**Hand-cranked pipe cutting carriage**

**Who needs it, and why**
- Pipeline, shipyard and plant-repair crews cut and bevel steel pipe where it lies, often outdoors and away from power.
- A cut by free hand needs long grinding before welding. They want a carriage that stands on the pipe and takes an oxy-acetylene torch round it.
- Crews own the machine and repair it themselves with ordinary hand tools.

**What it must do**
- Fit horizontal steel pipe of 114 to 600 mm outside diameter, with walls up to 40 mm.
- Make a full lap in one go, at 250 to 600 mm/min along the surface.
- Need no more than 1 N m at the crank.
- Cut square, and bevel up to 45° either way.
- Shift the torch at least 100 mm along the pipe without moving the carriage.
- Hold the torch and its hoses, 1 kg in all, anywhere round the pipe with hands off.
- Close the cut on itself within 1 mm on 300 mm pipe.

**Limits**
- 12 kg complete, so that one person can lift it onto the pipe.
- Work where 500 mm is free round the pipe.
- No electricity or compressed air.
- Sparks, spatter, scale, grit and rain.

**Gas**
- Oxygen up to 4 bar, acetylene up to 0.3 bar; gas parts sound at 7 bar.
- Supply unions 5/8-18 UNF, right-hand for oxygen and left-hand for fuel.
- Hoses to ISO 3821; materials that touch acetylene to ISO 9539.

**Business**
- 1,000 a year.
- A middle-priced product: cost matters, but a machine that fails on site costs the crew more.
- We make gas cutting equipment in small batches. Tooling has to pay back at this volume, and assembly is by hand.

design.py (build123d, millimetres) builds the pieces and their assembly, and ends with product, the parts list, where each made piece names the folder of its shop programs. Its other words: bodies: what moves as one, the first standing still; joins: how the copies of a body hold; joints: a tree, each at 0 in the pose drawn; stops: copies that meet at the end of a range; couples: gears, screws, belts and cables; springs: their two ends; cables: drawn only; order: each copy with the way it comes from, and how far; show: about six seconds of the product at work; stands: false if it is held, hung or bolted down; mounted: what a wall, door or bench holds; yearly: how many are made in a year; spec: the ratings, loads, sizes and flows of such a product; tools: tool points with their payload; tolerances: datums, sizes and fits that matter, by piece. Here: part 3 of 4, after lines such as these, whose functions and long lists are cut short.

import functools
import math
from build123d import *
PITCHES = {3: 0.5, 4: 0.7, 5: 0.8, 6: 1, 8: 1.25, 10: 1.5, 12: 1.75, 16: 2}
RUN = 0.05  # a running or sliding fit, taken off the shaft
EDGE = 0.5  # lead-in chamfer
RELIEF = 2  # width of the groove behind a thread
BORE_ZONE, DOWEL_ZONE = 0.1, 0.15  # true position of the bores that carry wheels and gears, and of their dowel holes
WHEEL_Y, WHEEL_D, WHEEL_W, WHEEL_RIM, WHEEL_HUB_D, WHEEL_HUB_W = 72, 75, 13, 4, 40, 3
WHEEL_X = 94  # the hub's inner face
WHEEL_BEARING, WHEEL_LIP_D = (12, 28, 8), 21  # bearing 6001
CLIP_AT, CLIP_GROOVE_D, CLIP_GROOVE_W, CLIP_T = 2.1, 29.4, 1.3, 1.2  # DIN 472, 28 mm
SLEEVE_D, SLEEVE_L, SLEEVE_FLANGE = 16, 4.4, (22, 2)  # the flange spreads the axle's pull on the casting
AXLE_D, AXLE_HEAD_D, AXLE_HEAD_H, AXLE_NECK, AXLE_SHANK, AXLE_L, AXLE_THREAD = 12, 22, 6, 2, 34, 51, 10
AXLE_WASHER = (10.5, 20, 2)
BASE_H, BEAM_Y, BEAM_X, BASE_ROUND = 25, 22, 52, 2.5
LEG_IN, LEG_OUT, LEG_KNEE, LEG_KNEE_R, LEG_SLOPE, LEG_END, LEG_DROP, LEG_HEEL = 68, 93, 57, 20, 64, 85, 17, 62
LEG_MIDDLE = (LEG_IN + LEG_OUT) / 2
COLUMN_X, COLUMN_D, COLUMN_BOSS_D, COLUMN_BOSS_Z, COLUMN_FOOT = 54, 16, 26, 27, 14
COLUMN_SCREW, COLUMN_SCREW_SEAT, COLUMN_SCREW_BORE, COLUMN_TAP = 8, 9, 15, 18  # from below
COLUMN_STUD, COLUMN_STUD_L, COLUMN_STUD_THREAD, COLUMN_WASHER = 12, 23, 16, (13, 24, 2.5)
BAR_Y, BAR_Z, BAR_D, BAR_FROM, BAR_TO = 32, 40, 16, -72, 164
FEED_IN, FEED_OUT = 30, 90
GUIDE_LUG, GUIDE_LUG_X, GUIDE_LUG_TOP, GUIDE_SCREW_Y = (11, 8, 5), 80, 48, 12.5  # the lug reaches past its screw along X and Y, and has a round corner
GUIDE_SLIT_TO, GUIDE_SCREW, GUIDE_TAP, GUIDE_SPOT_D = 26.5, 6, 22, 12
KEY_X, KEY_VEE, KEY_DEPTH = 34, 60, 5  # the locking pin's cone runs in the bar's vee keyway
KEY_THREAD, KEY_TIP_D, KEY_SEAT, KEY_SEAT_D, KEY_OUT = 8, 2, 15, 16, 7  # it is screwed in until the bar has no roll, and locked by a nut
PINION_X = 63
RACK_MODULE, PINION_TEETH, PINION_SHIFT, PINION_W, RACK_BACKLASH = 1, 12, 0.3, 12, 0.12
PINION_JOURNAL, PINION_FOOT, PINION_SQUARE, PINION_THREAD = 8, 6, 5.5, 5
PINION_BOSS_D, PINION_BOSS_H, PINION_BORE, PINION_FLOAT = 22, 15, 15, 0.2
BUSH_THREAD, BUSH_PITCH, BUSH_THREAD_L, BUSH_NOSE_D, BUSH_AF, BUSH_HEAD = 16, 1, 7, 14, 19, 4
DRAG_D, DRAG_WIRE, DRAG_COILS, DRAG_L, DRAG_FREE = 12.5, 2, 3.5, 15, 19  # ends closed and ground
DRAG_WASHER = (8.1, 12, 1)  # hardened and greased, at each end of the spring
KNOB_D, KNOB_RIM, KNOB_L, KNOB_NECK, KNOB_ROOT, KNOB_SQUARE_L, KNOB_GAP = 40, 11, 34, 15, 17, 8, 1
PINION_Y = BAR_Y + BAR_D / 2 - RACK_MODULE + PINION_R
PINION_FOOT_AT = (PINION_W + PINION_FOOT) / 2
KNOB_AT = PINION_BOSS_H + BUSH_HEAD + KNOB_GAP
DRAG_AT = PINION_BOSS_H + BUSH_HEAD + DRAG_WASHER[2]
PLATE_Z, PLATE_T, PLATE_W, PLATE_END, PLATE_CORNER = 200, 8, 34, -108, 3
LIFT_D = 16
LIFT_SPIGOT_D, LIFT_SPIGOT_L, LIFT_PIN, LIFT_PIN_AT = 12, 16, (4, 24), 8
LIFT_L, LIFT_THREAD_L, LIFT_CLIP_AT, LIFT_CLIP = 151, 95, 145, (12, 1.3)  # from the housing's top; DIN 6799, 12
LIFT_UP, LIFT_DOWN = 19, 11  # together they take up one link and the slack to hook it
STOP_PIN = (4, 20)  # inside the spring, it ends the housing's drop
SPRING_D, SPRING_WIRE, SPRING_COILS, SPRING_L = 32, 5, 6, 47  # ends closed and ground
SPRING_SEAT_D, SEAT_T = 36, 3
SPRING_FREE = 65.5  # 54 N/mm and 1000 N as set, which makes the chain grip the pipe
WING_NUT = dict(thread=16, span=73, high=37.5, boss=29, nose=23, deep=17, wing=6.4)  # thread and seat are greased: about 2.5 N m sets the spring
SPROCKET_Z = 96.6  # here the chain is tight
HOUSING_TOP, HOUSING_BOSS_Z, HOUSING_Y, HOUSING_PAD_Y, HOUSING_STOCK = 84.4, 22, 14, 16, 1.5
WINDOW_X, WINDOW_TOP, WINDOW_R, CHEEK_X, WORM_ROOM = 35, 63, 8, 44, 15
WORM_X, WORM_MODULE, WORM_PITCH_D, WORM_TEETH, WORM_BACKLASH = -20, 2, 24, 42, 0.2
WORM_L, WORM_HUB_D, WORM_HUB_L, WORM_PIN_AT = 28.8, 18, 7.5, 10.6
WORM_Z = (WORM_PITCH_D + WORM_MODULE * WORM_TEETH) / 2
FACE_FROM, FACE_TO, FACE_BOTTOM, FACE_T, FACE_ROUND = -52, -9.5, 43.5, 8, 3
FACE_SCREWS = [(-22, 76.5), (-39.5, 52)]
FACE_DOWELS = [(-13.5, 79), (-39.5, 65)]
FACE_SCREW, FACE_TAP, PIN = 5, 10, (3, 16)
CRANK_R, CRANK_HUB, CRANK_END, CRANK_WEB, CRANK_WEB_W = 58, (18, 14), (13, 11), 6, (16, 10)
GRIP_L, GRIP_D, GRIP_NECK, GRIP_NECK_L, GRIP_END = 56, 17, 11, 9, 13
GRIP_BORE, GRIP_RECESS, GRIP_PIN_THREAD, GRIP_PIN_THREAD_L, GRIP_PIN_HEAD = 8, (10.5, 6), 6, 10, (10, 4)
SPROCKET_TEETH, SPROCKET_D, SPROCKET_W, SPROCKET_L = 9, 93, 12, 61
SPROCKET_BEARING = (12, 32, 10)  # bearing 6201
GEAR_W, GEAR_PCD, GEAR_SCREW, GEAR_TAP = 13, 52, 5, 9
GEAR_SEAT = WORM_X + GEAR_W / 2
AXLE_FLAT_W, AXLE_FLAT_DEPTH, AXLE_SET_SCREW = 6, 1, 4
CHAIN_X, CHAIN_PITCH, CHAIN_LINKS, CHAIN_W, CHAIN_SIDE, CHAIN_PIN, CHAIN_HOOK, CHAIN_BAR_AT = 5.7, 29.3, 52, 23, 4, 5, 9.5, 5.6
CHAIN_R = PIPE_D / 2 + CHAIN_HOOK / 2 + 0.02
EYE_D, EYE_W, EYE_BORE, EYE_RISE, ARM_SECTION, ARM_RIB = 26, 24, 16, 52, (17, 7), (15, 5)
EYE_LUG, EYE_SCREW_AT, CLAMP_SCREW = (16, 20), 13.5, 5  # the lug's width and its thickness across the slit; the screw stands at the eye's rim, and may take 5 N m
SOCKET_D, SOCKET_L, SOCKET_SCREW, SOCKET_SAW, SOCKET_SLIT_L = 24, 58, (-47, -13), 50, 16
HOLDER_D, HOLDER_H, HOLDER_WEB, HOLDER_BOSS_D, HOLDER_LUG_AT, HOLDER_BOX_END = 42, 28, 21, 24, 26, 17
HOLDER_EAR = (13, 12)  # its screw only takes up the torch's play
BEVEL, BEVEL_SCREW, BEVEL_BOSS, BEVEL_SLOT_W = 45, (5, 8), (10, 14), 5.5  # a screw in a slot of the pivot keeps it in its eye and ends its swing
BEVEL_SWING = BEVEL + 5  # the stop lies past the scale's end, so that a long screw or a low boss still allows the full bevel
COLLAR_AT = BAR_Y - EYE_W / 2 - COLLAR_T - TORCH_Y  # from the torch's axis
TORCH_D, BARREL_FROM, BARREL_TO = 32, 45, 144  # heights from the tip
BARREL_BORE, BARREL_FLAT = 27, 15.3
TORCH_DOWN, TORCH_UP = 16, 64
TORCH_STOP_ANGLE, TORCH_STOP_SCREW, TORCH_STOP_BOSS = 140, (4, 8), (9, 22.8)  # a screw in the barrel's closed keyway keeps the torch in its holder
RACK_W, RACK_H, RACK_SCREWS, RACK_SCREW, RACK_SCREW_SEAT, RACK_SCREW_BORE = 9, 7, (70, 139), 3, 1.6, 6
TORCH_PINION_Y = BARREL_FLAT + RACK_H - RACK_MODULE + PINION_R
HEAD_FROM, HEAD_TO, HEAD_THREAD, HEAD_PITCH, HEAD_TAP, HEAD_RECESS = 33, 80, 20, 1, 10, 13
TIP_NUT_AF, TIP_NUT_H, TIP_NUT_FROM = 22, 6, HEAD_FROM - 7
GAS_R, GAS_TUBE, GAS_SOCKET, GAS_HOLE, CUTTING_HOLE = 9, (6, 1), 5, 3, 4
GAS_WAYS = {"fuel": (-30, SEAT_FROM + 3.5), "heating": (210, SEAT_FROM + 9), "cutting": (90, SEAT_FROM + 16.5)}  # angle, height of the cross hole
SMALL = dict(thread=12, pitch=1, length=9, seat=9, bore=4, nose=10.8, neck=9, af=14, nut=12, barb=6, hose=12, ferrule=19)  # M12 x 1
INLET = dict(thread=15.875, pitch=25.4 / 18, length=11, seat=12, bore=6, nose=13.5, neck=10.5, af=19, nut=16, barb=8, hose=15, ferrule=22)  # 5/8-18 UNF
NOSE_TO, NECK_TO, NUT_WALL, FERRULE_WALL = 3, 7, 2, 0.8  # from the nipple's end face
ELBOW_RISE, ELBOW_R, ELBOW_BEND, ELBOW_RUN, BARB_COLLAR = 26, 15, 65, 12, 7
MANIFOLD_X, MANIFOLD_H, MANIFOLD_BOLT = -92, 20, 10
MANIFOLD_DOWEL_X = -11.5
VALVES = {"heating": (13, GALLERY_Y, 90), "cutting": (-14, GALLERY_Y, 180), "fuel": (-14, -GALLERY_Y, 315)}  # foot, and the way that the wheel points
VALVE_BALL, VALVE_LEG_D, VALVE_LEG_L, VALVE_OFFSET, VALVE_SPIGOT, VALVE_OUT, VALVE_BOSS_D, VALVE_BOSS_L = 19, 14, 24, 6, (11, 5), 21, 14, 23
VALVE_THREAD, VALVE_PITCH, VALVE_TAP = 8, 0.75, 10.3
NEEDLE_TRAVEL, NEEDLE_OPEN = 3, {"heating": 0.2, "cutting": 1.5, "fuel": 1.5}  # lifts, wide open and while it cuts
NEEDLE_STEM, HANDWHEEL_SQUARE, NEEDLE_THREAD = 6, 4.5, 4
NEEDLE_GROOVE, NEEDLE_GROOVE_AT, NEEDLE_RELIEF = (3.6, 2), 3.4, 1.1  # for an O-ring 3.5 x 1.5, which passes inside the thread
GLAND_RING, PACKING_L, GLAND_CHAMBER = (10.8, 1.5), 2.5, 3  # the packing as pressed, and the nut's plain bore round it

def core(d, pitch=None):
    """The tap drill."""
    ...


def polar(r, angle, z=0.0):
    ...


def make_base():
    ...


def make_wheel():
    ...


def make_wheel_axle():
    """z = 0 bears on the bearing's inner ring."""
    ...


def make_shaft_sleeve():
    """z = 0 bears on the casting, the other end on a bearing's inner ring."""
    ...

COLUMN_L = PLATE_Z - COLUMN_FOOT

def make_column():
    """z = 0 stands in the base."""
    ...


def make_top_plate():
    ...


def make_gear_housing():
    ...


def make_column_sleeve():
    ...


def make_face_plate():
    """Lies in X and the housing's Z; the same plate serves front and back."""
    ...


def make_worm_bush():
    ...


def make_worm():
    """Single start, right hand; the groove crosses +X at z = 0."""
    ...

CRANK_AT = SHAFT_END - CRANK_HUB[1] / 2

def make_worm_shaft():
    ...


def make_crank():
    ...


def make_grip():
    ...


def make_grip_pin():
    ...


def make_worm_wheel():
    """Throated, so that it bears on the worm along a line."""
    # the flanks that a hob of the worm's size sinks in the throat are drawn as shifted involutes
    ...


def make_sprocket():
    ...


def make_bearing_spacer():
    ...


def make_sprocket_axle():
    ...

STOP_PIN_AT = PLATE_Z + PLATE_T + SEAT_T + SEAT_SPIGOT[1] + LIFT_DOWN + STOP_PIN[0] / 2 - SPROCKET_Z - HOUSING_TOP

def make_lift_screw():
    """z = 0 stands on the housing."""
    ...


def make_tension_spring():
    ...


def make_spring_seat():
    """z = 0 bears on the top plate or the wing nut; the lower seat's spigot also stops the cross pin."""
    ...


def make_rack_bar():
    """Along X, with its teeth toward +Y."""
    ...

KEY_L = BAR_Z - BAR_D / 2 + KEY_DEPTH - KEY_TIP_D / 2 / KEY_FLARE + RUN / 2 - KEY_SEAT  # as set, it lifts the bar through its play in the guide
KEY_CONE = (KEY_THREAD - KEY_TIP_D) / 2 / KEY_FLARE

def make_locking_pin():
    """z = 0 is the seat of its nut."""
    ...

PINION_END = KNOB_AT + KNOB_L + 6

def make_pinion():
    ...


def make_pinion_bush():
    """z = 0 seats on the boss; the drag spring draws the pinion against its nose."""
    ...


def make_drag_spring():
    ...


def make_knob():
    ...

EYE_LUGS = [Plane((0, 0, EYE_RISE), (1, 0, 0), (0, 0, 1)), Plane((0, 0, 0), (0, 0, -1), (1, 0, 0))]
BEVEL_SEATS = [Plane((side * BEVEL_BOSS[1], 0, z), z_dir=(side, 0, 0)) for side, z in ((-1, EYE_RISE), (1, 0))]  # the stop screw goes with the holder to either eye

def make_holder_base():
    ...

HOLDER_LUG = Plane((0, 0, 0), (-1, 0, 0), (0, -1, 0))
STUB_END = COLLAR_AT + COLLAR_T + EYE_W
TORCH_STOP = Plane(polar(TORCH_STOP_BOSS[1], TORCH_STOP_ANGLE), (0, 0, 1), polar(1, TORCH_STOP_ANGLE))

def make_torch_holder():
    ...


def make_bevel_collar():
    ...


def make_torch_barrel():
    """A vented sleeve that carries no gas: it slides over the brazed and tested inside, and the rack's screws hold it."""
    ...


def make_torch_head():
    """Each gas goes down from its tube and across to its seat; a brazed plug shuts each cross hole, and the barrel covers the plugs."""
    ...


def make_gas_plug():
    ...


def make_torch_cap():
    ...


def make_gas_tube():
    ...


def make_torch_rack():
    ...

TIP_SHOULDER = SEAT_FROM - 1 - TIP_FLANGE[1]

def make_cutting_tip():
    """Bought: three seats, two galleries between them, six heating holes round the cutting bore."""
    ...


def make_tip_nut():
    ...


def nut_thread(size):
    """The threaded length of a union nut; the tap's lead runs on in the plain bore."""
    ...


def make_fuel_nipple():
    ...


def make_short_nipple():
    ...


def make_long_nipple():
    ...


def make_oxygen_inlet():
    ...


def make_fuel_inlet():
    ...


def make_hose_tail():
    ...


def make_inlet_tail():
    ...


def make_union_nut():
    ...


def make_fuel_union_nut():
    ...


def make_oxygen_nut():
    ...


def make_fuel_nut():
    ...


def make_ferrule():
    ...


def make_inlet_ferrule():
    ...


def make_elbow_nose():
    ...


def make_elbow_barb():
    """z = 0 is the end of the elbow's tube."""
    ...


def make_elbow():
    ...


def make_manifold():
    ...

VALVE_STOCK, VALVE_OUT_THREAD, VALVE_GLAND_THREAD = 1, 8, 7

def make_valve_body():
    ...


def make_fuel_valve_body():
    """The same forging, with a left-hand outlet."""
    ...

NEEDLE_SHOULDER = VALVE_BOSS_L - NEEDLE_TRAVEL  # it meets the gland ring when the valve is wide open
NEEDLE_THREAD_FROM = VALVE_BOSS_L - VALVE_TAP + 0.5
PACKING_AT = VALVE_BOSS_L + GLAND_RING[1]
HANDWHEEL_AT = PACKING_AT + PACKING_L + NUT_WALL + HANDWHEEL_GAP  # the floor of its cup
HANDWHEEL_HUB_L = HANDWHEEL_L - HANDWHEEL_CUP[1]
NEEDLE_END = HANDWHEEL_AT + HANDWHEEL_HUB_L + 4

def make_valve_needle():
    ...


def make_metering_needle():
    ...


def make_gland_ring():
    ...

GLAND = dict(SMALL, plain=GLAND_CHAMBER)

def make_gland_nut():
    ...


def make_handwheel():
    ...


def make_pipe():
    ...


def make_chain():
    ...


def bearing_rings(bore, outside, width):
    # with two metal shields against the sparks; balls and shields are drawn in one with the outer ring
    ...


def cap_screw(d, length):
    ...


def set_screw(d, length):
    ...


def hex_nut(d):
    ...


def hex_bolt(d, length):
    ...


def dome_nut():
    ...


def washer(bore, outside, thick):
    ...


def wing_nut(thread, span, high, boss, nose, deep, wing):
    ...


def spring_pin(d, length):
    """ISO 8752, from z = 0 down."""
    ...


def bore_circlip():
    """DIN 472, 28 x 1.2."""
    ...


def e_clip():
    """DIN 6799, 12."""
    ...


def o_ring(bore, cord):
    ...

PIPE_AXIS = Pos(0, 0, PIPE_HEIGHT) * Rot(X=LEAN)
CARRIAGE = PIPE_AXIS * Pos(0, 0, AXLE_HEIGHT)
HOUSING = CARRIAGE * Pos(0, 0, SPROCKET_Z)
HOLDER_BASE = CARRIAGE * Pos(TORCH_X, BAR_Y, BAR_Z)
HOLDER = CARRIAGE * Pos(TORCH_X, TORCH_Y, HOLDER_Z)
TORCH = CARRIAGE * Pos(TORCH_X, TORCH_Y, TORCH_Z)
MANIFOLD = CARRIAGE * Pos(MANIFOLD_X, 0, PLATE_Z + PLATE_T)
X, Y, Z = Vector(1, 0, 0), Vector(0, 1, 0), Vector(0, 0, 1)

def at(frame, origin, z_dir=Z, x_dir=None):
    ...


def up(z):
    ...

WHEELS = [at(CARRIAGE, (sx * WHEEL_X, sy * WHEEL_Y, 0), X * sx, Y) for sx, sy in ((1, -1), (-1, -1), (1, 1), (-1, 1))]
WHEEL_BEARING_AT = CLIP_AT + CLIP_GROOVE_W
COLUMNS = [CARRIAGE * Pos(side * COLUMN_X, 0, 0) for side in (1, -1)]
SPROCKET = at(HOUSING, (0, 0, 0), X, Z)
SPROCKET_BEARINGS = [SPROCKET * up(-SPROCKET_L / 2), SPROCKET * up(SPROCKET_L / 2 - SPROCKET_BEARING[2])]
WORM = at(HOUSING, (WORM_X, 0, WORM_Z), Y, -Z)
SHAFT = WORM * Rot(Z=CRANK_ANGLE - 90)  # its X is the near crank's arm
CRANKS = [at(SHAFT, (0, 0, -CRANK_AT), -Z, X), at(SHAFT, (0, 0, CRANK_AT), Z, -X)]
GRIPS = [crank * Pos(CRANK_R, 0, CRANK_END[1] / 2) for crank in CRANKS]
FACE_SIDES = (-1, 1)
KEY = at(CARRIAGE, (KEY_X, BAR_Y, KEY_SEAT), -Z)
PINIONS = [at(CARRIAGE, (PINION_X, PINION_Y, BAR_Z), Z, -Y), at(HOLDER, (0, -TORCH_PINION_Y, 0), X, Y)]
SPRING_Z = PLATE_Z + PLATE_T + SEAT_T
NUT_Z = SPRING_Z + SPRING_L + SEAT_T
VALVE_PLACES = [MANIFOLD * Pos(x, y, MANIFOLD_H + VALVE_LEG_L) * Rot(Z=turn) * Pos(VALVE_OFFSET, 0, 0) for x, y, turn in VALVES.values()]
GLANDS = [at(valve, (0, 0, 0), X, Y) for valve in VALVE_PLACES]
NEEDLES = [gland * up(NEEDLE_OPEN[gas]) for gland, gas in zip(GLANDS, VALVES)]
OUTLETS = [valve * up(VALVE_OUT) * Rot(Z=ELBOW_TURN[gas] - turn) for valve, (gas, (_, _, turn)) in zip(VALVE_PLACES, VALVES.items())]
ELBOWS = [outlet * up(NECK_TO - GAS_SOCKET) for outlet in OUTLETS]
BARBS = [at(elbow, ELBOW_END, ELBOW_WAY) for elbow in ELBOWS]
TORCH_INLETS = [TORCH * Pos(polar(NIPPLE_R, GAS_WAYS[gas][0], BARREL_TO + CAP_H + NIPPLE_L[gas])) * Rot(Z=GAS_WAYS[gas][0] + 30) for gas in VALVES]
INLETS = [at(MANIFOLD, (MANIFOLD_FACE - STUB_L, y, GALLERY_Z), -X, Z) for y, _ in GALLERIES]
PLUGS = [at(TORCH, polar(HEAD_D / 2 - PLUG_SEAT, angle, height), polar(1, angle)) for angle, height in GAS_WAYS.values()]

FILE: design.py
FERRULES = [barb * up(BARB_COLLAR - GAS_SOCKET) for barb in BARBS] + [inlet * up(NECK_TO) for inlet in TORCH_INLETS]

if __name__ == "__main__":
    wheel, axle, sleeve, column, column_sleeve = make_wheel(), make_wheel_axle(), make_shaft_sleeve(), make_column(), make_column_sleeve()
    face_plate, worm_bush, crank, grip, grip_pin = make_face_plate(), make_worm_bush(), make_crank(), make_grip(), make_grip_pin()
    pinion, bush, knob, gas_tube, fuel_nut = make_pinion(), make_pinion_bush(), make_knob(), make_gas_tube(), make_fuel_union_nut()
    valve, needle, gland, handwheel = make_valve_body(), make_metering_needle(), make_gland_nut(), make_handwheel()
    gland_ring, packing, drag_washer = make_gland_ring(), washer(NEEDLE_STEM, core(SMALL["thread"], SMALL["pitch"]), PACKING_L), washer(*DRAG_WASHER)
    nose, elbow, barb, hose_tail, nut, small_ferrule = make_elbow_nose(), make_elbow(), make_elbow_barb(), make_hose_tail(), make_union_nut(), make_ferrule()
    inlet_tail, inlet_ferrule, plug = make_inlet_tail(), make_inlet_ferrule(), make_gas_plug()
    (wheel_inner, wheel_outer), (sprocket_inner, sprocket_outer) = bearing_rings(*WHEEL_BEARING), bearing_rings(*SPROCKET_BEARING)
    clip, pin, drag_spring, seal = bore_circlip(), spring_pin(*PIN), make_drag_spring(), o_ring(3.5, 1.5)
    seat, column_washer, small_washer, dome = make_spring_seat(), washer(*COLUMN_WASHER), washer(5.3, 10, 1), dome_nut()
    m3, m5_12, m5_16, m5_20, m8 = cap_screw(3, 8), cap_screw(5, 12), cap_screw(5, 16), cap_screw(5, 20), cap_screw(8, 20)
    nut_4, nut_10, nut_12, axle_washer = hex_nut(4), hex_nut(10), hex_nut(12), washer(*AXLE_WASHER)
    assembly = Compound(children=[
        PIPE_AXIS * make_pipe(),  # Pipe-1
        PIPE_AXIS * make_chain(),  # Chain-1
        CARRIAGE * make_base(),  # Base-1
        *[place * wheel for place in WHEELS],  # Wheel
        *[place * up(WHEEL_BEARING_AT) * wheel_outer for place in WHEELS],  # Wheel bearing outer ring
        *[place * up(WHEEL_BEARING_AT) * wheel_inner for place in WHEELS],  # Wheel bearing inner ring
        *[place * up(WHEEL_BEARING_AT - CLIP_T) * clip for place in WHEELS],  # Wheel circlip
        *[place * up(WHEEL_BEARING_AT + WHEEL_BEARING[2]) * axle for place in WHEELS],  # Wheel axle
        *[place * up(WHEEL_BEARING_AT - SLEEVE_L) * sleeve for place in WHEELS],  # Shaft sleeve
        *[at(place, (0, 0, LEG_IN - WHEEL_X), -Z, X) * axle_washer for place in WHEELS],  # Axle washer
        *[at(place, (0, 0, LEG_IN - WHEEL_X - AXLE_WASHER[2]), -Z, X) * nut_10 for place in WHEELS],  # Axle nut
        *[place * up(COLUMN_FOOT) * column for place in COLUMNS],  # Column
        *[at(place, (0, 0, COLUMN_SCREW_SEAT), -Z) * m8 for place in COLUMNS],  # Column screw
        CARRIAGE * up(PLATE_Z) * make_top_plate(),  # Top plate-1
        *[place * up(PLATE_Z + PLATE_T) * column_washer for place in COLUMNS],  # Column washer
        *[place * up(PLATE_Z + PLATE_T + COLUMN_WASHER[2]) * nut_12 for place in COLUMNS],  # Column nut
        HOUSING * make_gear_housing(),  # Gear housing-1
        *[place * up(SPROCKET_Z + HOUSING_BOSS_Z + 1) * column_sleeve for place in COLUMNS],  # Column sleeve
        *[at(HOUSING, (0, y, 0), -Y, X) * face_plate for y in (-HOUSING_PAD_Y, HOUSING_PAD_Y + FACE_T)],  # Face plate
        *[at(HOUSING, (WORM_X, side * HOUSING_PAD_Y, WORM_Z), Y * side) * worm_bush for side in FACE_SIDES],  # Worm bush
        *[at(HOUSING, (x, side * (HOUSING_PAD_Y + FACE_T), z), Y * side) * m5_16 for side in FACE_SIDES for x, z in FACE_SCREWS],  # Face screw
        *[at(HOUSING, (x, side * HOUSING_PAD_Y, z), Y * side) * up(PIN[1] / 2) * pin for side in FACE_SIDES for x, z in FACE_DOWELS],  # Spring pin
        SHAFT * make_worm_shaft(),  # Worm shaft-1
        WORM * make_worm(),  # Worm-1
        *[at(SHAFT, (0, 0, z), Y) * up(PIN[1] / 2) * pin for z in (WORM_PIN_AT, -CRANK_AT, CRANK_AT)],  # Spring pin
        *[place * crank for place in CRANKS],  # Crank
        *[place * up(0.3) * grip for place in GRIPS],  # Grip
        *[place * grip_pin for place in GRIPS],  # Grip pin
        SPROCKET * make_sprocket(),  # Sprocket-1
        SPROCKET * up(GEAR_SEAT - GEAR_W) * make_worm_wheel(),  # Worm wheel-1
        *[at(SPROCKET, polar(GEAR_PCD / 2, 120 * k, GEAR_SEAT - GEAR_W), -Z) * m5_20 for k in range(3)],  # Wheel screw
        *[place * sprocket_outer for place in SPROCKET_BEARINGS],  # Sprocket bearing outer ring
        *[place * sprocket_inner for place in SPROCKET_BEARINGS],  # Sprocket bearing inner ring
        SPROCKET * up(SPROCKET_BEARING[2] - SPROCKET_L / 2) * make_bearing_spacer(),  # Bearing spacer-1

        *[at(SPROCKET, (0, 0, side * (SPROCKET_L / 2 + SLEEVE_L)), Z * -side) * sleeve for side in (-1, 1)],  # Shaft sleeve
        at(HOUSING, (0, 0, 0), X, -Z) * make_sprocket_axle(),  # Sprocket axle-1
        at(HOUSING, ((WINDOW_X + CHEEK_X) / 2, AXLE_D / 2 - AXLE_FLAT_DEPTH + 8, 0), Y) * set_screw(AXLE_SET_SCREW, 8),  # Set screw-1
        HOUSING * up(HOUSING_TOP) * make_lift_screw(),  # Lift screw-1
        at(HOUSING, (0, LIFT_PIN[1] / 2, HOUSING_TOP - LIFT_PIN_AT), Y) * spring_pin(*LIFT_PIN),  # Lift pin-1
        at(HOUSING, (0, STOP_PIN[1] / 2, HOUSING_TOP + STOP_PIN_AT), Y) * spring_pin(*STOP_PIN),  # Stop pin-1
        *[at(CARRIAGE, (0, 0, z), facing) * seat for z, facing in ((SPRING_Z - SEAT_T, Z), (NUT_Z, -Z))],  # Spring seat
        CARRIAGE * up(SPRING_Z) * make_tension_spring(),  # Tension spring-1
        CARRIAGE * up(NUT_Z) * Rot(Z=85) * wing_nut(**WING_NUT),  # Wing nut-1
        HOUSING * up(HOUSING_TOP + LIFT_CLIP_AT) * e_clip(),  # Screw clip-1
        CARRIAGE * Pos(0, BAR_Y, BAR_Z) * make_rack_bar(),  # Rack bar-1
        KEY * make_locking_pin(),  # Locking pin-1
        KEY * hex_nut(KEY_THREAD),  # Lock nut-1
        CARRIAGE * Pos(GUIDE_LUG_X, GUIDE_SCREW_Y, GUIDE_LUG_TOP) * cap_screw(GUIDE_SCREW, 20),  # Guide screw-1
        *[place * pinion for place in PINIONS],  # Pinion
        *[place * up(PINION_BOSS_H) * Rot(Z=30) * bush for place in PINIONS],  # Pinion bush
        *[place * up(z) * drag_washer for z in (DRAG_AT - DRAG_WASHER[2], DRAG_AT + DRAG_L) for place in PINIONS],  # Drag washer
        *[place * up(DRAG_AT) * drag_spring for place in PINIONS],  # Drag spring
        *[place * up(KNOB_AT) * knob for place in PINIONS],  # Knob
        *[place * up(KNOB_AT + KNOB_L) * small_washer for place in PINIONS],  # Knob washer
        *[place * up(KNOB_AT + KNOB_L + 1) * dome for place in PINIONS],  # Knob nut
        HOLDER_BASE * make_holder_base(),  # Holder base-1
        *[HOLDER_BASE * plane.location * Pos(EYE_SCREW_AT, 0, EYE_LUG[1] / 2) * m5_20 for plane in EYE_LUGS],  # Eye screw
        HOLDER_BASE * Pos(*SOCKET_SCREW, EYE_LUG[1] / 2) * m5_20,  # Socket screw-1
        HOLDER_BASE * BEVEL_SEATS[0].location * cap_screw(*BEVEL_SCREW),  # Bevel stop screw-1
        HOLDER * make_torch_holder(),  # Torch holder-1
        HOLDER * HOLDER_LUG.location * Pos(HOLDER_LUG_AT, 0, HOLDER_EAR[1] / 2) * m5_12,  # Clamp screw-1
        HOLDER * TORCH_STOP.location * cap_screw(*TORCH_STOP_SCREW),  # Torch stop screw-1
        at(HOLDER, (0, COLLAR_AT, 0), Y, -X) * make_bevel_collar(),  # Bevel collar-1
        TORCH * make_torch_barrel(),  # Torch barrel-1
        TORCH * make_torch_head(),  # Torch head-1
        *[place * plug for place in PLUGS],  # Gas plug
        TORCH * make_torch_cap(),  # Torch cap-1
        *[TORCH * Pos(polar(GAS_R, GAS_WAYS[gas][0], HEAD_TO - GAS_SOCKET)) * gas_tube for gas in VALVES],  # Gas tube
        TORCH * make_torch_rack(),  # Torch rack-1
        *[at(TORCH, (0, -BARREL_FLAT - RACK_SCREW_SEAT, z), -Y) * m3 for z in RACK_SCREWS],  # Rack screw
        TORCH * make_cutting_tip(),  # Cutting tip-1
        TORCH * make_tip_nut(),  # Tip nut-1
        TORCH_INLETS[0] * make_short_nipple(),  # Short nipple-1
        TORCH_INLETS[1] * make_long_nipple(),  # Long nipple-1
        TORCH_INLETS[2] * make_fuel_nipple(),  # Fuel nipple-1
        MANIFOLD * make_manifold(),  # Manifold-1
        at(MANIFOLD, (0, 0, -PLATE_T), -Z, Y) * hex_bolt(MANIFOLD_BOLT, 25),  # Manifold bolt-1
        MANIFOLD * Pos(MANIFOLD_DOWEL_X, 0, PIN[1] / 2) * pin,  # Spring pin
        *[place * valve for place in VALVE_PLACES[:2]],  # Valve body
        VALVE_PLACES[2] * make_fuel_valve_body(),  # Fuel valve body-1
        *[place * needle for place in NEEDLES[::2]],  # Metering needle
        NEEDLES[1] * make_valve_needle(),  # Valve needle-1
        *[place * up(NEEDLE_GROOVE_AT + NEEDLE_GROOVE[1] / 2) * seal for place in NEEDLES],  # Needle seal
        *[place * up(VALVE_BOSS_L) * gland_ring for place in GLANDS],  # Gland ring
        *[place * up(PACKING_AT) * packing for place in GLANDS],  # Gland packing
        *[place * up(PACKING_AT + PACKING_L - NOSE_TO) * gland for place in GLANDS],  # Gland nut
        *[place * up(HANDWHEEL_AT) * handwheel for place in NEEDLES],  # Handwheel
        *[place * up(HANDWHEEL_AT + HANDWHEEL_HUB_L) * nut_4 for place in NEEDLES],  # Handwheel nut
        *[place * nose for place in OUTLETS],  # Elbow nose
        *[place * elbow for place in ELBOWS],  # Elbow
        *[place * barb for place in BARBS],  # Elbow barb
        *[place * hose_tail for place in TORCH_INLETS],  # Hose tail
        *[place * nut for place in OUTLETS[:2] + TORCH_INLETS[:2]],  # Union nut
        *[place * fuel_nut for place in (OUTLETS[2], TORCH_INLETS[2])],  # Fuel union nut
        *[place * small_ferrule for place in FERRULES],  # Ferrule
        INLETS[0] * make_oxygen_inlet(),  # Oxygen inlet-1
        INLETS[1] * make_fuel_inlet(),  # Fuel inlet-1
        INLETS[0] * make_oxygen_nut(),  # Oxygen nut-1
        INLETS[1] * make_fuel_nut(),  # Fuel nut-1
        *[place * inlet_tail for place in INLETS],  # Inlet tail
        *[place * up(NECK_TO) * inlet_ferrule for place in INLETS],  # Inlet ferrule
    ])


# ================================================================ product
def spot(frame, *place):
    return [round(v, 4) for v in (frame * Pos(*place)).position]


def way(frame, direction):
    return [round(v, 6) for v in (frame * Pos(Vector(direction).normalized())).position - frame.position]


def copies(name, *numbers):
    return [f"{name}-{n}" for n in numbers]


def thread(male, d, start, end, pitch=None):
    ends = [list(p) if isinstance(p, tuple) else [0, 0, p] for p in (start, end)]
    return {"male": male, "d": d, "pitch": pitch or PITCHES[d], "from": ends[0], "to": ends[1]}


def made(name, material, finish, *threads, **more):
    entry = {"folder": name.lower().replace(" ", "_"), "material": material, "finish": finish, **more}
    return {name: {**entry, "threads": list(threads)} if threads else entry}


def nipple_thread(size):
    return thread(True, size["thread"], 0, -size["length"], size["pitch"])


def union_thread(size):
    low = NOSE_TO + NUT_WALL - size["nut"]
    return thread(False, size["thread"], low, low + nut_thread(size), size["pitch"])


def bought_pin(d, length, shear, grams):
    return {"bought": f"slotted spring pin ISO 8752 {d} x {length}, heavy duty, {shear} kN", "material": "spring steel", "finish": "oiled spring steel",
            "grams": grams, **({"flexible": True} if d < 4 else {})}


STEEL, SHAFT_STEEL, BRASS, BRONZE, CAST_ALUMINIUM, ALUMINIUM = "free-cutting steel 11SMnPb30", "steel C45", "brass C360", "phosphor bronze", "aluminium A356", "aluminium 6061-T6"
LOW_COPPER_BRASS = "brass CW617N"  # 58 % copper, and C360 has 61.5: all that acetylene wets keeps under 65 %
SILVER = "#a9abb5 paint"
VALVE_THREADS = [thread(True, SMALL["thread"], VALVE_OUT, VALVE_OUT - VALVE_OUT_THREAD, SMALL["pitch"]),
                 thread(True, SMALL["thread"], (VALVE_BOSS_L, 0, 0), (VALVE_BOSS_L - VALVE_GLAND_THREAD, 0, 0), SMALL["pitch"]),
                 thread(False, VALVE_THREAD, (VALVE_BOSS_L, 0, 0), (VALVE_BOSS_L - VALVE_TAP, 0, 0), VALVE_PITCH)]
NEEDLE_THREADS = [thread(True, VALVE_THREAD, NEEDLE_THREAD_FROM, NEEDLE_SHOULDER, VALVE_PITCH),
                  thread(True, NEEDLE_THREAD, HANDWHEEL_AT + HANDWHEEL_HUB_L - EDGE + NEEDLE_RELIEF, NEEDLE_END)]
pieces = {
    "Pipe": {"bought": "steel pipe 16 inch, 406.4 x 12.7", "material": "mild steel", "finish": "#553a37 paint", "prop": True},
    "Chain": {"bought": "detachable link chain No. 32, pitch 29.3, 52 of its 80 links", "material": "steel", "finish": "blackened steel", "grams": 1000},
    **made("Base", CAST_ALUMINIUM, SILVER, thread(False, BUSH_THREAD, (PINION_X, PINION_Y, BAR_Z + PINION_BOSS_H),
                                                  (PINION_X, PINION_Y, BAR_Z + PINION_BOSS_H - BUSH_THREAD_L - 1.5), BUSH_PITCH),
           thread(False, KEY_THREAD, (KEY_X, BAR_Y, KEY_SEAT), (KEY_X, BAR_Y, BAR_Z - BAR_D / 2))),
    **made("Wheel", SHAFT_STEEL, "nickel"),
    **made("Wheel axle", STEEL, "zinc steel", thread(True, AXLE_THREAD, -AXLE_L, -AXLE_SHANK - 2.5)),
    **made("Shaft sleeve", STEEL, "zinc steel"),
    **made("Column", SHAFT_STEEL, "chrome", thread(True, COLUMN_STUD, COLUMN_L + COLUMN_STUD_L - COLUMN_STUD_THREAD, COLUMN_L + COLUMN_STUD_L),
           thread(False, COLUMN_SCREW, 0, COLUMN_TAP)),
    **made("Top plate", "structural steel S355", "zinc steel"),
    **made("Gear housing", CAST_ALUMINIUM, SILVER),
    **made("Column sleeve", BRONZE, "bronze"),
    **made("Face plate", ALUMINIUM, SILVER),
    **made("Worm bush", BRONZE, "bronze"),
    **made("Worm", SHAFT_STEEL, "blackened steel"),
    **made("Worm shaft", SHAFT_STEEL, "chrome"),
    **made("Crank", "cast steel", "zinc steel", thread(False, GRIP_PIN_THREAD, (CRANK_R, 0, CRANK_END[1] / 2), (CRANK_R, 0, -CRANK_END[1] / 2))),
    **made("Grip", ALUMINIUM, "aluminium"),
    **made("Grip pin", SHAFT_STEEL, "zinc steel", thread(True, GRIP_PIN_THREAD, -GRIP_PIN_THREAD_L, -RELIEF)),
    **made("Sprocket", SHAFT_STEEL, "blackened steel"),
    **made("Worm wheel", BRONZE, "bronze"),
    **made("Bearing spacer", STEEL, "steel"),
    **made("Sprocket axle", SHAFT_STEEL, "blackened steel"),
    **made("Lift screw", STEEL, "zinc steel", thread(True, LIFT_D, LIFT_L - LIFT_THREAD_L, LIFT_L)),
    **made("Tension spring", "spring steel", "zinc steel"),
    **made("Spring seat", STEEL, "zinc steel"),
    **made("Rack bar", SHAFT_STEEL, "chrome"),
    **made("Locking pin", SHAFT_STEEL, "zinc steel", thread(True, KEY_THREAD, KEY_CONE - KEY_L, KEY_OUT)),
    **made("Pinion", STEEL, "zinc steel", thread(True, PINION_THREAD, KNOB_AT + KNOB_L + EDGE, PINION_END)),
    **made("Pinion bush", BRASS, "brass", thread(True, BUSH_THREAD, -BUSH_THREAD_L, -2, BUSH_PITCH)),
    **made("Drag spring", "spring steel", "oiled spring steel"),
    **made("Knob", ALUMINIUM, "aluminium"),
    **made("Holder base", "brass CC754S", "brass"),
    **made("Torch holder", CAST_ALUMINIUM, SILVER, thread(False, BUSH_THREAD, (PINION_BOSS_H, -TORCH_PINION_Y, 0),
                                                          (PINION_BOSS_H - BUSH_THREAD_L - 1.5, -TORCH_PINION_Y, 0), BUSH_PITCH)),
    **made("Bevel collar", BRASS, "brass"),
    **made("Torch barrel", BRASS, "brass"),
    **made("Torch head", BRASS, "brass", thread(False, HEAD_THREAD, HEAD_FROM, HEAD_FROM + HEAD_TAP + 2, HEAD_PITCH)),
    **made("Torch cap", BRASS, "brass"),
    **made("Gas plug", BRASS, "brass"),
    **made("Gas tube", LOW_COPPER_BRASS, "brass"),
    **made("Torch rack", BRASS, "brass"),
    **made("Tip nut", BRASS, "brass", thread(True, HEAD_THREAD, TIP_NUT_FROM + TIP_NUT_H + 2, TIP_SHOULDER, HEAD_PITCH)),
    **made("Short nipple", BRASS, "brass", nipple_thread(SMALL)),
    **made("Long nipple", BRASS, "brass", nipple_thread(SMALL)),
    **made("Fuel nipple", BRASS, "brass", nipple_thread(SMALL)),  # cut left-hand, listed without its hand
    **made("Manifold", BRASS, "brass"),
    **made("Valve body", LOW_COPPER_BRASS, "brass", *VALVE_THREADS),
    **made("Fuel valve body", LOW_COPPER_BRASS, "brass", *VALVE_THREADS),  # its outlet is cut left-hand, listed without its hand
    **made("Valve needle", "stainless steel 303", "stainless steel", *NEEDLE_THREADS),
    **made("Metering needle", "stainless steel 303", "stainless steel", *NEEDLE_THREADS),
    **made("Gland ring", BRASS, "brass"),
    **made("Gland nut", BRASS, "brass", union_thread(GLAND)),
    **made("Handwheel", BRASS, "brass"),
    **made("Elbow nose", BRASS, "brass"),
    **made("Elbow", "brass CW508L", "brass"),  # annealed lead-free CuZn37 tube, EN 12449 R300: its 62 to 64 % copper suits acetylene, so any elbow may go on the fuel valve
    **made("Elbow barb", BRASS, "brass"),
    **made("Hose tail", BRASS, "brass"),
    **made("Union nut", BRASS, "brass", union_thread(SMALL)),
    **made("Fuel union nut", BRASS, "brass", union_thread(SMALL)),  # tapped left-hand, listed without its hand
    **made("Ferrule", "brass C260", "brass", set=True),
    **made("Oxygen inlet", BRASS, "brass", nipple_thread(INLET)),
    **made("Fuel inlet", BRASS, "brass", nipple_thread(INLET)),  # cut left-hand, listed without its hand
    **made("Oxygen nut", BRASS, "brass", union_thread(INLET)),
    **made("Fuel nut", BRASS, "brass", union_thread(INLET)),  # tapped left-hand, listed without its hand
    **made("Inlet tail", BRASS, "brass"),
    **made("Inlet ferrule", "brass C260", "brass", set=True),
    "Cutting tip": {"bought": "three-seat acetylene cutting tip, size 2", "material": "copper", "finish": "copper", "grams": 65},
    "Wheel bearing outer ring": {"bought": "BEARING 6001"},
    "Wheel bearing inner ring": {"bought": "BEARING 6001"},
    "Sprocket bearing outer ring": {"bought": "BEARING 6201"},
    "Sprocket bearing inner ring": {"bought": "BEARING 6201"},
    "Wheel circlip": {"bought": "bore circlip DIN 472 28 x 1.2, groove 29.4 x 1.3", "material": "spring steel", "finish": "blackened spring steel", "grams": 1.777},
    "Axle washer": {"bought": "ISO7089 M10"},
    "Axle nut": {"bought": "ISO4032 M10"},
    "Lock nut": {"bought": "ISO4035 M8"},
    "Column screw": {"bought": "ISO4762 M8x20"},
    "Column washer": {"bought": "ISO7089 M12"},
    "Column nut": {"bought": "ISO4032 M12"},
    "Face screw": {"bought": "ISO4762 M5x16"},
    "Wheel screw": {"bought": "ISO4762 M5x20"},
    "Clamp screw": {"bought": "ISO4762 M5x12"},
    "Eye screw": {"bought": "ISO4762 M5x20"},
    "Socket screw": {"bought": "ISO4762 M5x20"},
    "Guide screw": {"bought": "ISO4762 M6x20"},
    "Rack screw": {"bought": "ISO4762 M3x8"},
    "Bevel stop screw": {"bought": "ISO4762 M5x8"},
    "Torch stop screw": {"bought": "ISO4762 M4x8"},
    "Set screw": {"bought": "ISO4026 M4x8"},
    "Manifold bolt": {"bought": "ISO4017 M10x25"},
    "Drag washer": {"bought": "hardened steel shim ring 8 x 12 x 1", "material": "spring steel", "finish": "steel", "grams": 0.48},
    "Knob washer": {"bought": "ISO7089 M5"},
    "Knob nut": {"bought": "DIN1587 M5"},
    "Handwheel nut": {"bought": "ISO4032 M4"},
    "Screw clip": {"bought": "DIN6799 12"},
    "Needle seal": {"bought": "ORING 3.5x1.5", "material": "rubber EPDM"},
    "Gland packing": {"bought": "valve stem packing ring 6 x 11 x 2.5, PTFE, cleaned for oxygen", "material": "PTFE", "finish": "white plastic", "grams": 0.36},
    "Spring pin": bought_pin(*PIN, 6.32, 0.528),
    "Stop pin": bought_pin(*STOP_PIN, 11.24, 1.172),
    "Lift pin": bought_pin(*LIFT_PIN, 11.24, 1.411),
    "Wing nut": {"bought": "wing nut M16, German form, span 73, steel", "material": "mild steel", "finish": "zinc steel", "grams": 99,
                 "threads": [thread(False, LIFT_D, 0, WING_NUT["deep"])]},
}

for name in ("Face screw", "Guide screw", "Clamp screw", "Eye screw", "Socket screw", "Bevel stop screw", "Torch stop screw"):
    pieces[name]["finish"] = "zinc steel"

FOUR, THREE, TWO = (1, 2, 3, 4), (1, 2, 3), (1, 2)
GASES, KNOBS = list(VALVES), ("feed knob", "torch knob")
VALVE_BODIES = ["Valve body-1", "Valve body-2", "Fuel valve body-1"]
VALVE_NEEDLES = ["Metering needle-1", "Valve needle-1", "Metering needle-2"]
VALVE_NUTS = ["Union nut-1", "Union nut-2", "Fuel union nut-1"]
TORCH_NIPPLES = ["Short nipple-1", "Long nipple-1", "Fuel nipple-1"]
TORCH_NUTS = ["Union nut-3", "Union nut-4", "Fuel union nut-2"]
bodies = {
    "pipe": ["Pipe-1"],
    "carriage": ["Base-1", "Chain-1", "Top plate-1", "Spring seat-1", "Tension spring-1", "Locking pin-1", "Lock nut-1", "Guide screw-1", "Pinion bush-1",
                 "Drag washer-1", "Drag spring-1", "Manifold-1", "Manifold bolt-1", "Spring pin-8", *VALVE_BODIES, *VALVE_NUTS,
                 "Oxygen inlet-1", "Fuel inlet-1", "Oxygen nut-1", "Fuel nut-1",
                 *[c for name in ("Wheel bearing inner ring", "Wheel axle", "Shaft sleeve", "Axle washer", "Axle nut") for c in copies(name, *FOUR)],
                 *[c for name in ("Column", "Column screw", "Column washer", "Column nut", "Inlet tail", "Inlet ferrule") for c in copies(name, *TWO)],
                 *[c for name in ("Gland ring", "Gland packing", "Gland nut", "Elbow nose", "Elbow", "Elbow barb", "Ferrule") for c in copies(name, *THREE)]],
    **{f"wheel {n}": [f"Wheel-{n}", f"Wheel bearing outer ring-{n}", f"Wheel circlip-{n}"] for n in FOUR},
    "housing": ["Gear housing-1", "Bearing spacer-1", "Sprocket axle-1", "Set screw-1", "Lift screw-1", "Lift pin-1", "Stop pin-1", "Screw clip-1",
                *copies("Shaft sleeve", 5, 6),
                *copies("Face screw", *FOUR), *copies("Spring pin", *FOUR),
                *[c for name in ("Column sleeve", "Face plate", "Worm bush", "Sprocket bearing inner ring") for c in copies(name, *TWO)]],
    "wing nut": ["Wing nut-1", "Spring seat-2"],
    "crank": ["Worm shaft-1", "Worm-1", *copies("Spring pin", 5, 6, 7), *copies("Crank", *TWO), *copies("Grip pin", *TWO)],
    **{f"grip {n}": [f"Grip-{n}"] for n in TWO},
    "sprocket": ["Sprocket-1", "Worm wheel-1", *copies("Wheel screw", *THREE), *copies("Sprocket bearing outer ring", *TWO)],
    "bar": ["Rack bar-1", "Holder base-1", "Socket screw-1", "Bevel stop screw-1", *copies("Eye screw", *TWO)],
    "holder": ["Torch holder-1", "Clamp screw-1", "Torch stop screw-1", "Bevel collar-1", "Pinion bush-2", "Drag washer-2", "Drag spring-2"],
    **{name: [f"Pinion-{n}", f"Drag washer-{n + 2}", f"Knob-{n}", f"Knob washer-{n}", f"Knob nut-{n}"] for n, name in zip(TWO, KNOBS)},
    "torch": ["Torch barrel-1", "Torch head-1", "Torch cap-1", "Torch rack-1", "Cutting tip-1", "Tip nut-1", *TORCH_NIPPLES, *copies("Gas tube", *THREE),
              *copies("Gas plug", *THREE), *copies("Rack screw", *TWO),
              *copies("Hose tail", *THREE), *TORCH_NUTS, *copies("Ferrule", 4, 5, 6)],
    **{f"{gas} needle": [VALVE_NEEDLES[n - 1], f"Needle seal-{n}", f"Handwheel-{n}", f"Handwheel nut-{n}"] for n, gas in zip(THREE, GASES)},
}

# Axle nuts, grip pins, wheel screws, rack screws, set screw, torch stop screw and pinion bushes go in with threadlocker, and the two screws that take up
# the slides' play have a locking patch; these stand as plain threads
joins = [
    *[[f"Wheel bearing outer ring-{n}", f"Wheel-{n}", "press"] for n in FOUR],
    *[[f"Sprocket bearing outer ring-{n}", "Sprocket-1", "press"] for n in TWO],
    *[[f"Column sleeve-{n}", "Gear housing-1", "press"] for n in TWO],
    *[[f"Worm bush-{n}", f"Face plate-{n}", "press"] for n in TWO],
    *[[f"Spring pin-{n}", other, "press"] for n in FOUR for other in ("Gear housing-1", f"Face plate-{(n + 1) // 2}")],
    *[[f"Spring pin-{n}", other, "press"] for n, hub in ((5, "Worm-1"), (6, "Crank-1"), (7, "Crank-2")) for other in (hub, "Worm shaft-1")],
    ["Spring pin-8", "Top plate-1", "press"], ["Spring pin-8", "Manifold-1", "press"],
    ["Lift pin-1", "Lift screw-1", "press"], ["Lift pin-1", "Gear housing-1", "press"], ["Stop pin-1", "Lift screw-1", "press"],
    ["Bevel collar-1", "Torch holder-1", "press"],
    *[[f"Wheel circlip-{n}", f"Wheel-{n}", "snap"] for n in FOUR],
    ["Holder base-1", "Rack bar-1", "clamp"],
    # The torch's twelve seams are brazed in a jig, pickled and leak-tested in the open; its seat and threads are cut after that, and then the barrel goes on.
    # All are silver-brazed by flame, with under 46 % silver for acetylene, and degreased for oxygen; listed as solder
    *[[f"Gas plug-{n}", "Torch head-1", "solder"] for n in THREE],
    *[[f"Gas tube-{n}", end, "solder"] for n in THREE for end in ("Torch head-1", "Torch cap-1")],
    *[[name, "Torch cap-1", "solder"] for name in TORCH_NIPPLES],
    *[[name, "Manifold-1", "solder"] for name in (*VALVE_BODIES, "Oxygen inlet-1", "Fuel inlet-1")],
    *[[f"Elbow-{n}", f"{end}-{n}", "solder"] for n in THREE for end in ("Elbow nose", "Elbow barb")],
    # the same crimp clamps the hose on the barb
    *[[f"Ferrule-{n}", f"Elbow barb-{n}", "crimp"] for n in THREE],
    *[[f"Ferrule-{n + 3}", f"Hose tail-{n}", "crimp"] for n in THREE],
    *[[f"Inlet ferrule-{n}", f"Inlet tail-{n}", "crimp"] for n in TWO],
]


def joint(name, kind, parent, child, frame, axis=Z, **more):
    return {"name": name, "type": kind, "on": parent, "moves": child, "at": spot(frame, 0, 0, 0), "axis": way(frame, axis), **more}


TURN = 360
NUT_TURN = TURN / PITCHES[LIFT_D]  # degrees a mm
RACK_RATIO = math.radians(RACK_MODULE * PINION_TEETH / 2)  # mm a degree
SHUT, WIDE_OPEN = [{gas: TURN * (lift - NEEDLE_OPEN[gas]) / VALVE_PITCH for gas in GASES} for lift in (0, NEEDLE_TRAVEL)]
joints = [
    joint("orbit", "hinge", "pipe", "carriage", PIPE_AXIS, X),
    *[joint(f"wheel {n}", "hinge", "carriage", f"wheel {n}", place * up(WHEEL_W / 2), Z if n % 2 else -Z) for n, place in zip(FOUR, WHEELS)],
    joint("lift", "slide", "carriage", "housing", COLUMNS[0] * up(SPROCKET_Z + WORM_Z), range=[-LIFT_DOWN, LIFT_UP],
          after={"tension": (LIFT_DOWN - 1) * NUT_TURN}, holds_by="load"),  # it floats between the spring and the chain's pull
    # The nut has thread from 24 mm below this place to its clip, 65 mm above, and takes the housing through its whole lift;
    # the range listed is the part of that with the housing held still
    joint("tension", "screw", "housing", "wing nut", CARRIAGE * up(NUT_Z), pitch=PITCHES[LIFT_D], range=[-NUT_TURN, (SPRING_FREE - SPRING_L - 0.5) * NUT_TURN]),
    joint("crank", "hinge", "housing", "crank", WORM),
    *[joint(f"grip {n}", "hinge", "crank", f"grip {n}", place * up(GRIP_L / 2)) for n, place in zip(TWO, GRIPS)],
    joint("sprocket", "hinge", "housing", "sprocket", SPROCKET),
    joint("cross feed", "slide", "carriage", "bar", CARRIAGE * Pos(PINION_X, BAR_Y, BAR_Z), X, range=[-FEED_IN, FEED_OUT],
          holds_by=["Pinion bush-1", "Pinion-1"]),
    joint("feed knob", "hinge", "carriage", "feed knob", PINIONS[0]),
    # The tip reaches the pipe up to 30 degrees from the upper eye, and up to 45 from the lower one, which has the same stop screw and scale;
    # the joint is listed in the upper eye only
    joint("bevel", "hinge", "bar", "holder", HOLDER_BASE * up(EYE_RISE), Y, range=[-BEVEL_SWING, BEVEL_SWING], after={"feed knob": FEED_OUT / RACK_RATIO},
          holds_by=["Holder base-1", "Torch holder-1"]),
    joint("torch feed", "slide", "holder", "torch", HOLDER, range=[-TORCH_DOWN, TORCH_UP], after={"cross feed": FEED_OUT},
          holds_by=["Pinion bush-2", "Pinion-2"]),
    joint("torch knob", "hinge", "holder", "torch knob", PINIONS[1], holds_by=["Pinion bush-2", "Pinion-2"]),
    *[joint(f"{gas} valve", "screw", "carriage", f"{gas} needle", place * up(NEEDLE_SHOULDER - 3), pitch=VALVE_PITCH,
            range=[SHUT[gas], WIDE_OPEN[gas]], holds_by=[f"Gland packing-{n}", VALVE_NEEDLES[n - 1]])
      for n, gas, place in zip(THREE, GASES, NEEDLES)],
]

ORBIT_RATIO = -SPROCKET_TEETH * CHAIN_PITCH / (2 * math.pi * CHAIN_R)
LAP = 30 * TURN
couples = [
    {"follows": "sprocket", "drive": "crank", "ratio": 1 / WORM_TEETH, "between": ["Worm wheel-1", "Worm-1"]},
    {"follows": "orbit", "drive": "sprocket", "between": ["Chain-1", "Sprocket-1"], "belt": "Chain-1", "crossed": True},
    {"follows": "cross feed", "drive": "feed knob", "ratio": RACK_RATIO, "between": ["Rack bar-1", "Pinion-1"]},
    {"follows": "torch feed", "drive": "torch knob", "ratio": RACK_RATIO, "between": ["Torch rack-1", "Pinion-2"]},
]

stops = [
    {"joint": "lift", "at": LIFT_UP, "between": ["Gear housing-1", "Top plate-1"]},
    {"joint": "lift", "at": -LIFT_DOWN, "between": ["Stop pin-1", "Spring seat-1"]},
    *[{"joint": "cross feed", "at": end, "between": ["Rack bar-1", "Locking pin-1"]} for end in (-FEED_IN, FEED_OUT)],
    *[{"joint": "bevel", "at": end, "between": ["Torch holder-1", "Bevel stop screw-1"]} for end in (-BEVEL_SWING, BEVEL_SWING)],
    {"joint": "torch feed", "at": -TORCH_DOWN, "between": ["Torch cap-1", "Torch holder-1"]},
    {"joint": "torch feed", "at": TORCH_UP, "between": ["Torch barrel-1", "Torch stop screw-1"]},
]


def hose(size, finish, start, route, end=None):
    """From the barb in one ferrule, through places (body, x, y, z) in the carriage's frame, to the barb in another."""
    mouth = lambda body, frame, out: [body, spot(frame, 0, 0, size["ferrule"] - 3), way(frame, Z * out)]
    ends = [mouth("carriage", start, 1)] + ([mouth("torch", end, -1)] if end else [])
    places = [Vector(ends[0][1]), *[Vector(spot(CARRIAGE, *p[1:])) for p in route], *[Vector(e[1]) for e in ends[1:]]]
    heading = lambda k: ((places[k] - places[k - 1]).normalized() + ((places[k + 1] - places[k]).normalized() if k + 1 < len(places) else Vector())).normalized()
    return {"d": size["hose"], "finish": finish, "through": [ends[0], *[[p[0], list(places[k + 1]), list(heading(k + 1))] for k, p in enumerate(route)], *ends[1:]]}


def through(body, *places):
    return [(body, *place) for place in places]


# No electrics. Gas: oxygen at 3 to 4 bar by the blue supply hose, acetylene at 0.3 bar by the red one, both from regulators with flashback arrestors;
# from the valves, heating oxygen by the plain blue hose, cutting oxygen by the blue one with a white band at each end and fuel by the red, each 565 to 600 mm long.
RED, BLUE = "#b8382f rubber", "#4a68b4 rubber"

cables = [
    hose(SMALL, BLUE, FERRULES[0],
         through("carriage", (-8, -63, 316), (-12, -131, 256), (28, -159, 239), (153, -126, 250)) + through("torch", (189, -54, 254)), FERRULES[3]),
    hose(SMALL, BLUE, FERRULES[1],
         through("carriage", (-26, -49, 345), (11, -110, 305), (-15, -87, 189), (30, -53, 166)) + through("torch", (146, -21, 236)), FERRULES[4]),
    hose(SMALL, RED, FERRULES[2],
         through("carriage", (38, -93, 378), (76, -156, 324), (116, -177, 292)) + through("torch", (196, -128, 265), (212, -47, 240)), FERRULES[5]),
    hose(INLET, BLUE, INLETS[0] * up(NECK_TO), through("carriage", (-234, -47, 194), (-232, -139, 145)) + through("pipe", (-242, -236, 86), (-288, -318, 50))),
    hose(INLET, RED, INLETS[1] * up(NECK_TO),
         through("carriage", (-216, -48, 202), (-190, -146, 159)) + through("pipe", (-170, -227, 95), (-194, -331, 39), (-236, -388, 35))),
]

flows = [{"of": "acetylene" if gas == "fuel" else "oxygen", "bar": 0.3 if gas == "fuel" else 4, "in": spot(INLETS[gas == "fuel"], 0, 0, NECK_TO + 15),
          "out": spot(barb, 0, 0, 14), "bore": 1.5,
          "open": {f"{other} valve": (WIDE_OPEN if other == gas else SHUT)[other] for other in GASES}, "shut": {f"{other} valve": SHUT[other] for other in GASES}}
         for gas, barb in zip(GASES, BARBS)]
# on through the torch: the cutting oxygen to the tip's bore, the other two to their galleries round the tip
flows += [{"of": flow["of"], "bar": flow["bar"], "in": spot(inlet, 0, 0, NECK_TO + 12),
           "out": spot(TORCH, *polar(0 if gas == "cutting" else GAS_R - 2, *GAS_WAYS[gas])), "bore": 1.5}
          for gas, flow, inlet in zip(GASES, flows, TORCH_INLETS)]


def put(names, frame=None, direction=Z, travel=40, **more):
    step = {"put": [names] if isinstance(names, str) else names, **more}
    return step if frame is None else {**step, "from": way(frame, direction), "travel": travel}


def group(name, *steps):
    return {"group": name, "steps": list(steps)}


def bearing(name, n):
    return [f"{name} bearing outer ring-{n}", f"{name} bearing inner ring-{n}"]


def feed_knob(n):
    place = PINIONS[n - 1]
    return [put(f"Pinion-{n}", place, Z, 40), put(f"Pinion bush-{n}", place, Z, 60), put(f"Drag washer-{n}", place, Z, 45),
            put(f"Drag spring-{n}", place, Z, 45), put(f"Drag washer-{n + 2}", place, Z, 30), put(f"Knob-{n}", place, Z, 45),
            put(f"Knob washer-{n}", place, Z, 10), put(f"Knob nut-{n}", place, Z, 10)]


order = [
    *[group(f"wheel {n}", put(f"Wheel-{n}"), put(bearing("Wheel", n), place, -Z, 15), put(f"Wheel circlip-{n}", place, -Z, 10),
            put(f"Wheel axle-{n}", place, Z, 55), put(f"Shaft sleeve-{n}", place, -Z, 45))
      for n, place in zip(FOUR, WHEELS)],
    group("sprocket", put("Sprocket-1"), put("Worm wheel-1", SPROCKET, -Z, 20), put(copies("Wheel screw", *THREE), SPROCKET, -Z, 25),
          put(bearing("Sprocket", 1), SPROCKET, -Z, 15),
          put("Bearing spacer-1", SPROCKET, Z, 55), put(bearing("Sprocket", 2), SPROCKET, Z, 15)),
    group("worm", put("Worm shaft-1"), put("Worm-1", SHAFT, Z, 160), put("Spring pin-5", SHAFT, Y, 25)),
    *[group(f"face plate {n}", put(f"Face plate-{n}"), put(f"Worm bush-{n}", HOUSING, Y * -side, 12)) for n, side in zip(TWO, FACE_SIDES)],
    *[group(f"crank {n}", put(f"Crank-{n}"), put(f"Grip-{n}", place, Z, 10), put(f"Grip pin-{n}", place, Z, 70)) for n, place in zip(TWO, GRIPS)],
    group("housing", put("Gear housing-1"), put(copies("Column sleeve", *TWO), HOUSING, Z, 65), put("Lift screw-1", HOUSING, Z, 20), put("Lift pin-1", HOUSING, Y, 30),
          put(copies("Spring pin", 1, 2), HOUSING, -Y, 12), put(copies("Spring pin", 3, 4), HOUSING, Y, 12), put("@worm", HOUSING, Y, 160),
          put("@face plate 1", HOUSING, -Y, 130), put(copies("Face screw", 1, 2), HOUSING, -Y, 20), put("@face plate 2", HOUSING, Y, 130),
          put(copies("Face screw", 3, 4), HOUSING, Y, 20),
          put("@sprocket", HOUSING, -Z, 70), put(copies("Shaft sleeve", 5, 6), HOUSING, -Z, 30), put("Sprocket axle-1", HOUSING, X, 95),
          put("Set screw-1", HOUSING, Y, 12),
          *[step for n, place in zip(TWO, CRANKS) for step in (put(f"@crank {n}", place, Z, 20), put(f"Spring pin-{n + 5}", SHAFT, Y, 22))]),
    group("torch", put("Torch head-1"), *[put(f"Gas plug-{n}", place, Z, 5) for n, place in zip(THREE, PLUGS)], put(copies("Gas tube", *THREE), TORCH, Z, 10),
          put("Torch cap-1", TORCH, Z, 15), put(TORCH_NIPPLES, TORCH, Z, 10), put("Torch barrel-1", TORCH, -Z, 115),
          put("Torch rack-1", TORCH, -Y, 10), put(copies("Rack screw", *TWO), TORCH, -Y, 16), put("Cutting tip-1", TORCH, -Z, 30), put("Tip nut-1", TORCH, -Z, 50)),
    *[group(f"needle {n}", put(VALVE_NEEDLES[n - 1]), put(f"Needle seal-{n}", place, -Z, 12)) for n, place in zip(THREE, NEEDLES)],
    group("manifold", put("Manifold-1"), put(VALVE_BODIES, MANIFOLD, Z, 10), put(["Oxygen inlet-1", "Fuel inlet-1"], MANIFOLD, -X, 10),
          *[step for n, place in zip(THREE, NEEDLES) for step in (put(f"@needle {n}", place, Z, 30), put(f"Gland ring-{n}", place, Z, 22),
                                                                  put(f"Gland packing-{n}", place, Z, 20), put(f"Gland nut-{n}", place, Z, 30),
                                                                  put(f"Handwheel-{n}", place, Z, 16), put(f"Handwheel nut-{n}", place, Z, 8))]),
    *[group(f"elbow {n}", put(f"Elbow-{n}"), put(f"Elbow barb-{n}", BARBS[n - 1], Z, 10), put(VALVE_NUTS[n - 1], place, -Z, 10),
            put(f"Elbow nose-{n}", place, -Z, 18), put(f"Ferrule-{n}", BARBS[n - 1], Z, 25))
      for n, place in zip(THREE, OUTLETS)],
    *[group(f"tail {n}", put(f"Hose tail-{n}"), put(TORCH_NUTS[n - 1], place, Z, 35), put(f"Ferrule-{n + 3}", place, Z, 25))
      for n, place in zip(THREE, TORCH_INLETS)],
    *[group(f"inlet {n}", put(f"Inlet tail-{n}"), put(name, place, Z, 42), put(f"Inlet ferrule-{n}", place, Z, 28))
      for n, name, place in zip(TWO, ("Oxygen nut-1", "Fuel nut-1"), INLETS)],
    group("holder", put("Torch holder-1"), put("Bevel collar-1", HOLDER, Y, 32), put("Clamp screw-1", HOLDER, -Y, 16), put("@torch", HOLDER, Z, 135),
          put("Torch stop screw-1", HOLDER, TORCH_STOP.z_dir, 12), *feed_knob(2)),
    group("machine", put("Base-1"),
          *[step for n, place in zip(FOUR, WHEELS) for step in (put(f"@wheel {n}", place, Z, 45), put(f"Axle washer-{n}", place, -Z, 17), put(f"Axle nut-{n}", place, -Z, 15))],
          put("Guide screw-1", CARRIAGE, Z, 25), put("Rack bar-1", CARRIAGE, X, 170), put("Locking pin-1", KEY, Z, 40), put("Lock nut-1", KEY, Z, 20), *feed_knob(1),
          put(copies("Column", *TWO), CARRIAGE, Z, 20), put(copies("Column screw", *TWO), CARRIAGE, -Z, 35), put("@housing", CARRIAGE, Z, 180),
          put("Top plate-1", CARRIAGE, Z, 140), put(copies("Column washer", *TWO), CARRIAGE, Z, 18), put(copies("Column nut", *TWO), CARRIAGE, Z, 16),
          put("Spring seat-1", CARRIAGE, Z, 130), put("Stop pin-1", CARRIAGE, -Y, 25),
          put("Spring pin-8", CARRIAGE, Z, 12), put("@manifold", CARRIAGE, Z, 15), put("Manifold bolt-1", CARRIAGE, -Z, 28),
          put("Tension spring-1", CARRIAGE, Z, 130), put("Spring seat-2", CARRIAGE, Z, 80), put("Wing nut-1", CARRIAGE, Z, 77), put("Screw clip-1", CARRIAGE, -X, 20),
          put("Holder base-1", CARRIAGE, X, 45), put("Socket screw-1", CARRIAGE, Z, 24), put("@holder", CARRIAGE, -Y, 30), put("Bevel stop screw-1", CARRIAGE, -X, 12),
          put("Eye screw-1", CARRIAGE, Z, 24), put("Eye screw-2", CARRIAGE, X, 24),
          *[put(f"@elbow {n}", CARRIAGE, Z, 12) for n in THREE[::-1]], *[put(f"@tail {n}", CARRIAGE, Z, 12) for n in (3, 1, 2)],
          *[put(f"@inlet {n}", CARRIAGE, -X, 15) for n in TWO]),
    put("Pipe-1"), put("@machine", CARRIAGE, Z, 60), put("Chain-1", in_place="wound"),  # led through the housing and hooked together
]


def placed(d, zone, *places):
    return [{"at": list(place), "d": d, "position": zone} for place in places]


# Each casting is located on what its first cut left. Axles out of line make the cut spiral; the other bores set the depth of the gears' mesh.
tolerances = {
    "Base": {"datums": [[LEG_OUT, 0, BASE_H / 2], *[[LEG_MIDDLE, end * WHEEL_Y, 0] for end in (1, -1)]],
             "features": [*placed(AXLE_D, BORE_ZONE, *[(-LEG_MIDDLE, end * WHEEL_Y, 0) for end in (1, -1)]), *placed(BAR_D, BORE_ZONE, (GUIDE_LUG_X, BAR_Y, BAR_Z)),
                          *placed(PINION_JOURNAL, BORE_ZONE, (PINION_X, PINION_Y, BAR_Z - PINION_FOOT_AT))]},
    "Gear housing": {"datums": [[FACE_FROM + FACE_ROUND, HOUSING_PAD_Y, WINDOW_TOP], [WINDOW_X / 2, 0, WINDOW_TOP], [WINDOW_X, 0, HOUSING_BOSS_Z]],
                     "features": [*placed(AXLE_D, BORE_ZONE, *[(side * (WINDOW_X + CHEEK_X) / 2, 0, 0) for side in (1, -1)]),
                                  *placed(PIN[0], DOWEL_ZONE, *[(x, 0, z) for x, z in FACE_DOWELS])]},
    "Torch holder": {"datums": [[PINION_BOSS_H, -TORCH_PINION_Y, (BUSH_THREAD + PINION_BOSS_D) / 4], [TORCH_D / 2, 0, 0], [0, STUB_END - EYE_W / 4, (EYE_BORE - RUN) / 2]],
                     "features": placed(PINION_JOURNAL, BORE_ZONE, (-PINION_FOOT_AT, -TORCH_PINION_Y, 0))},
}
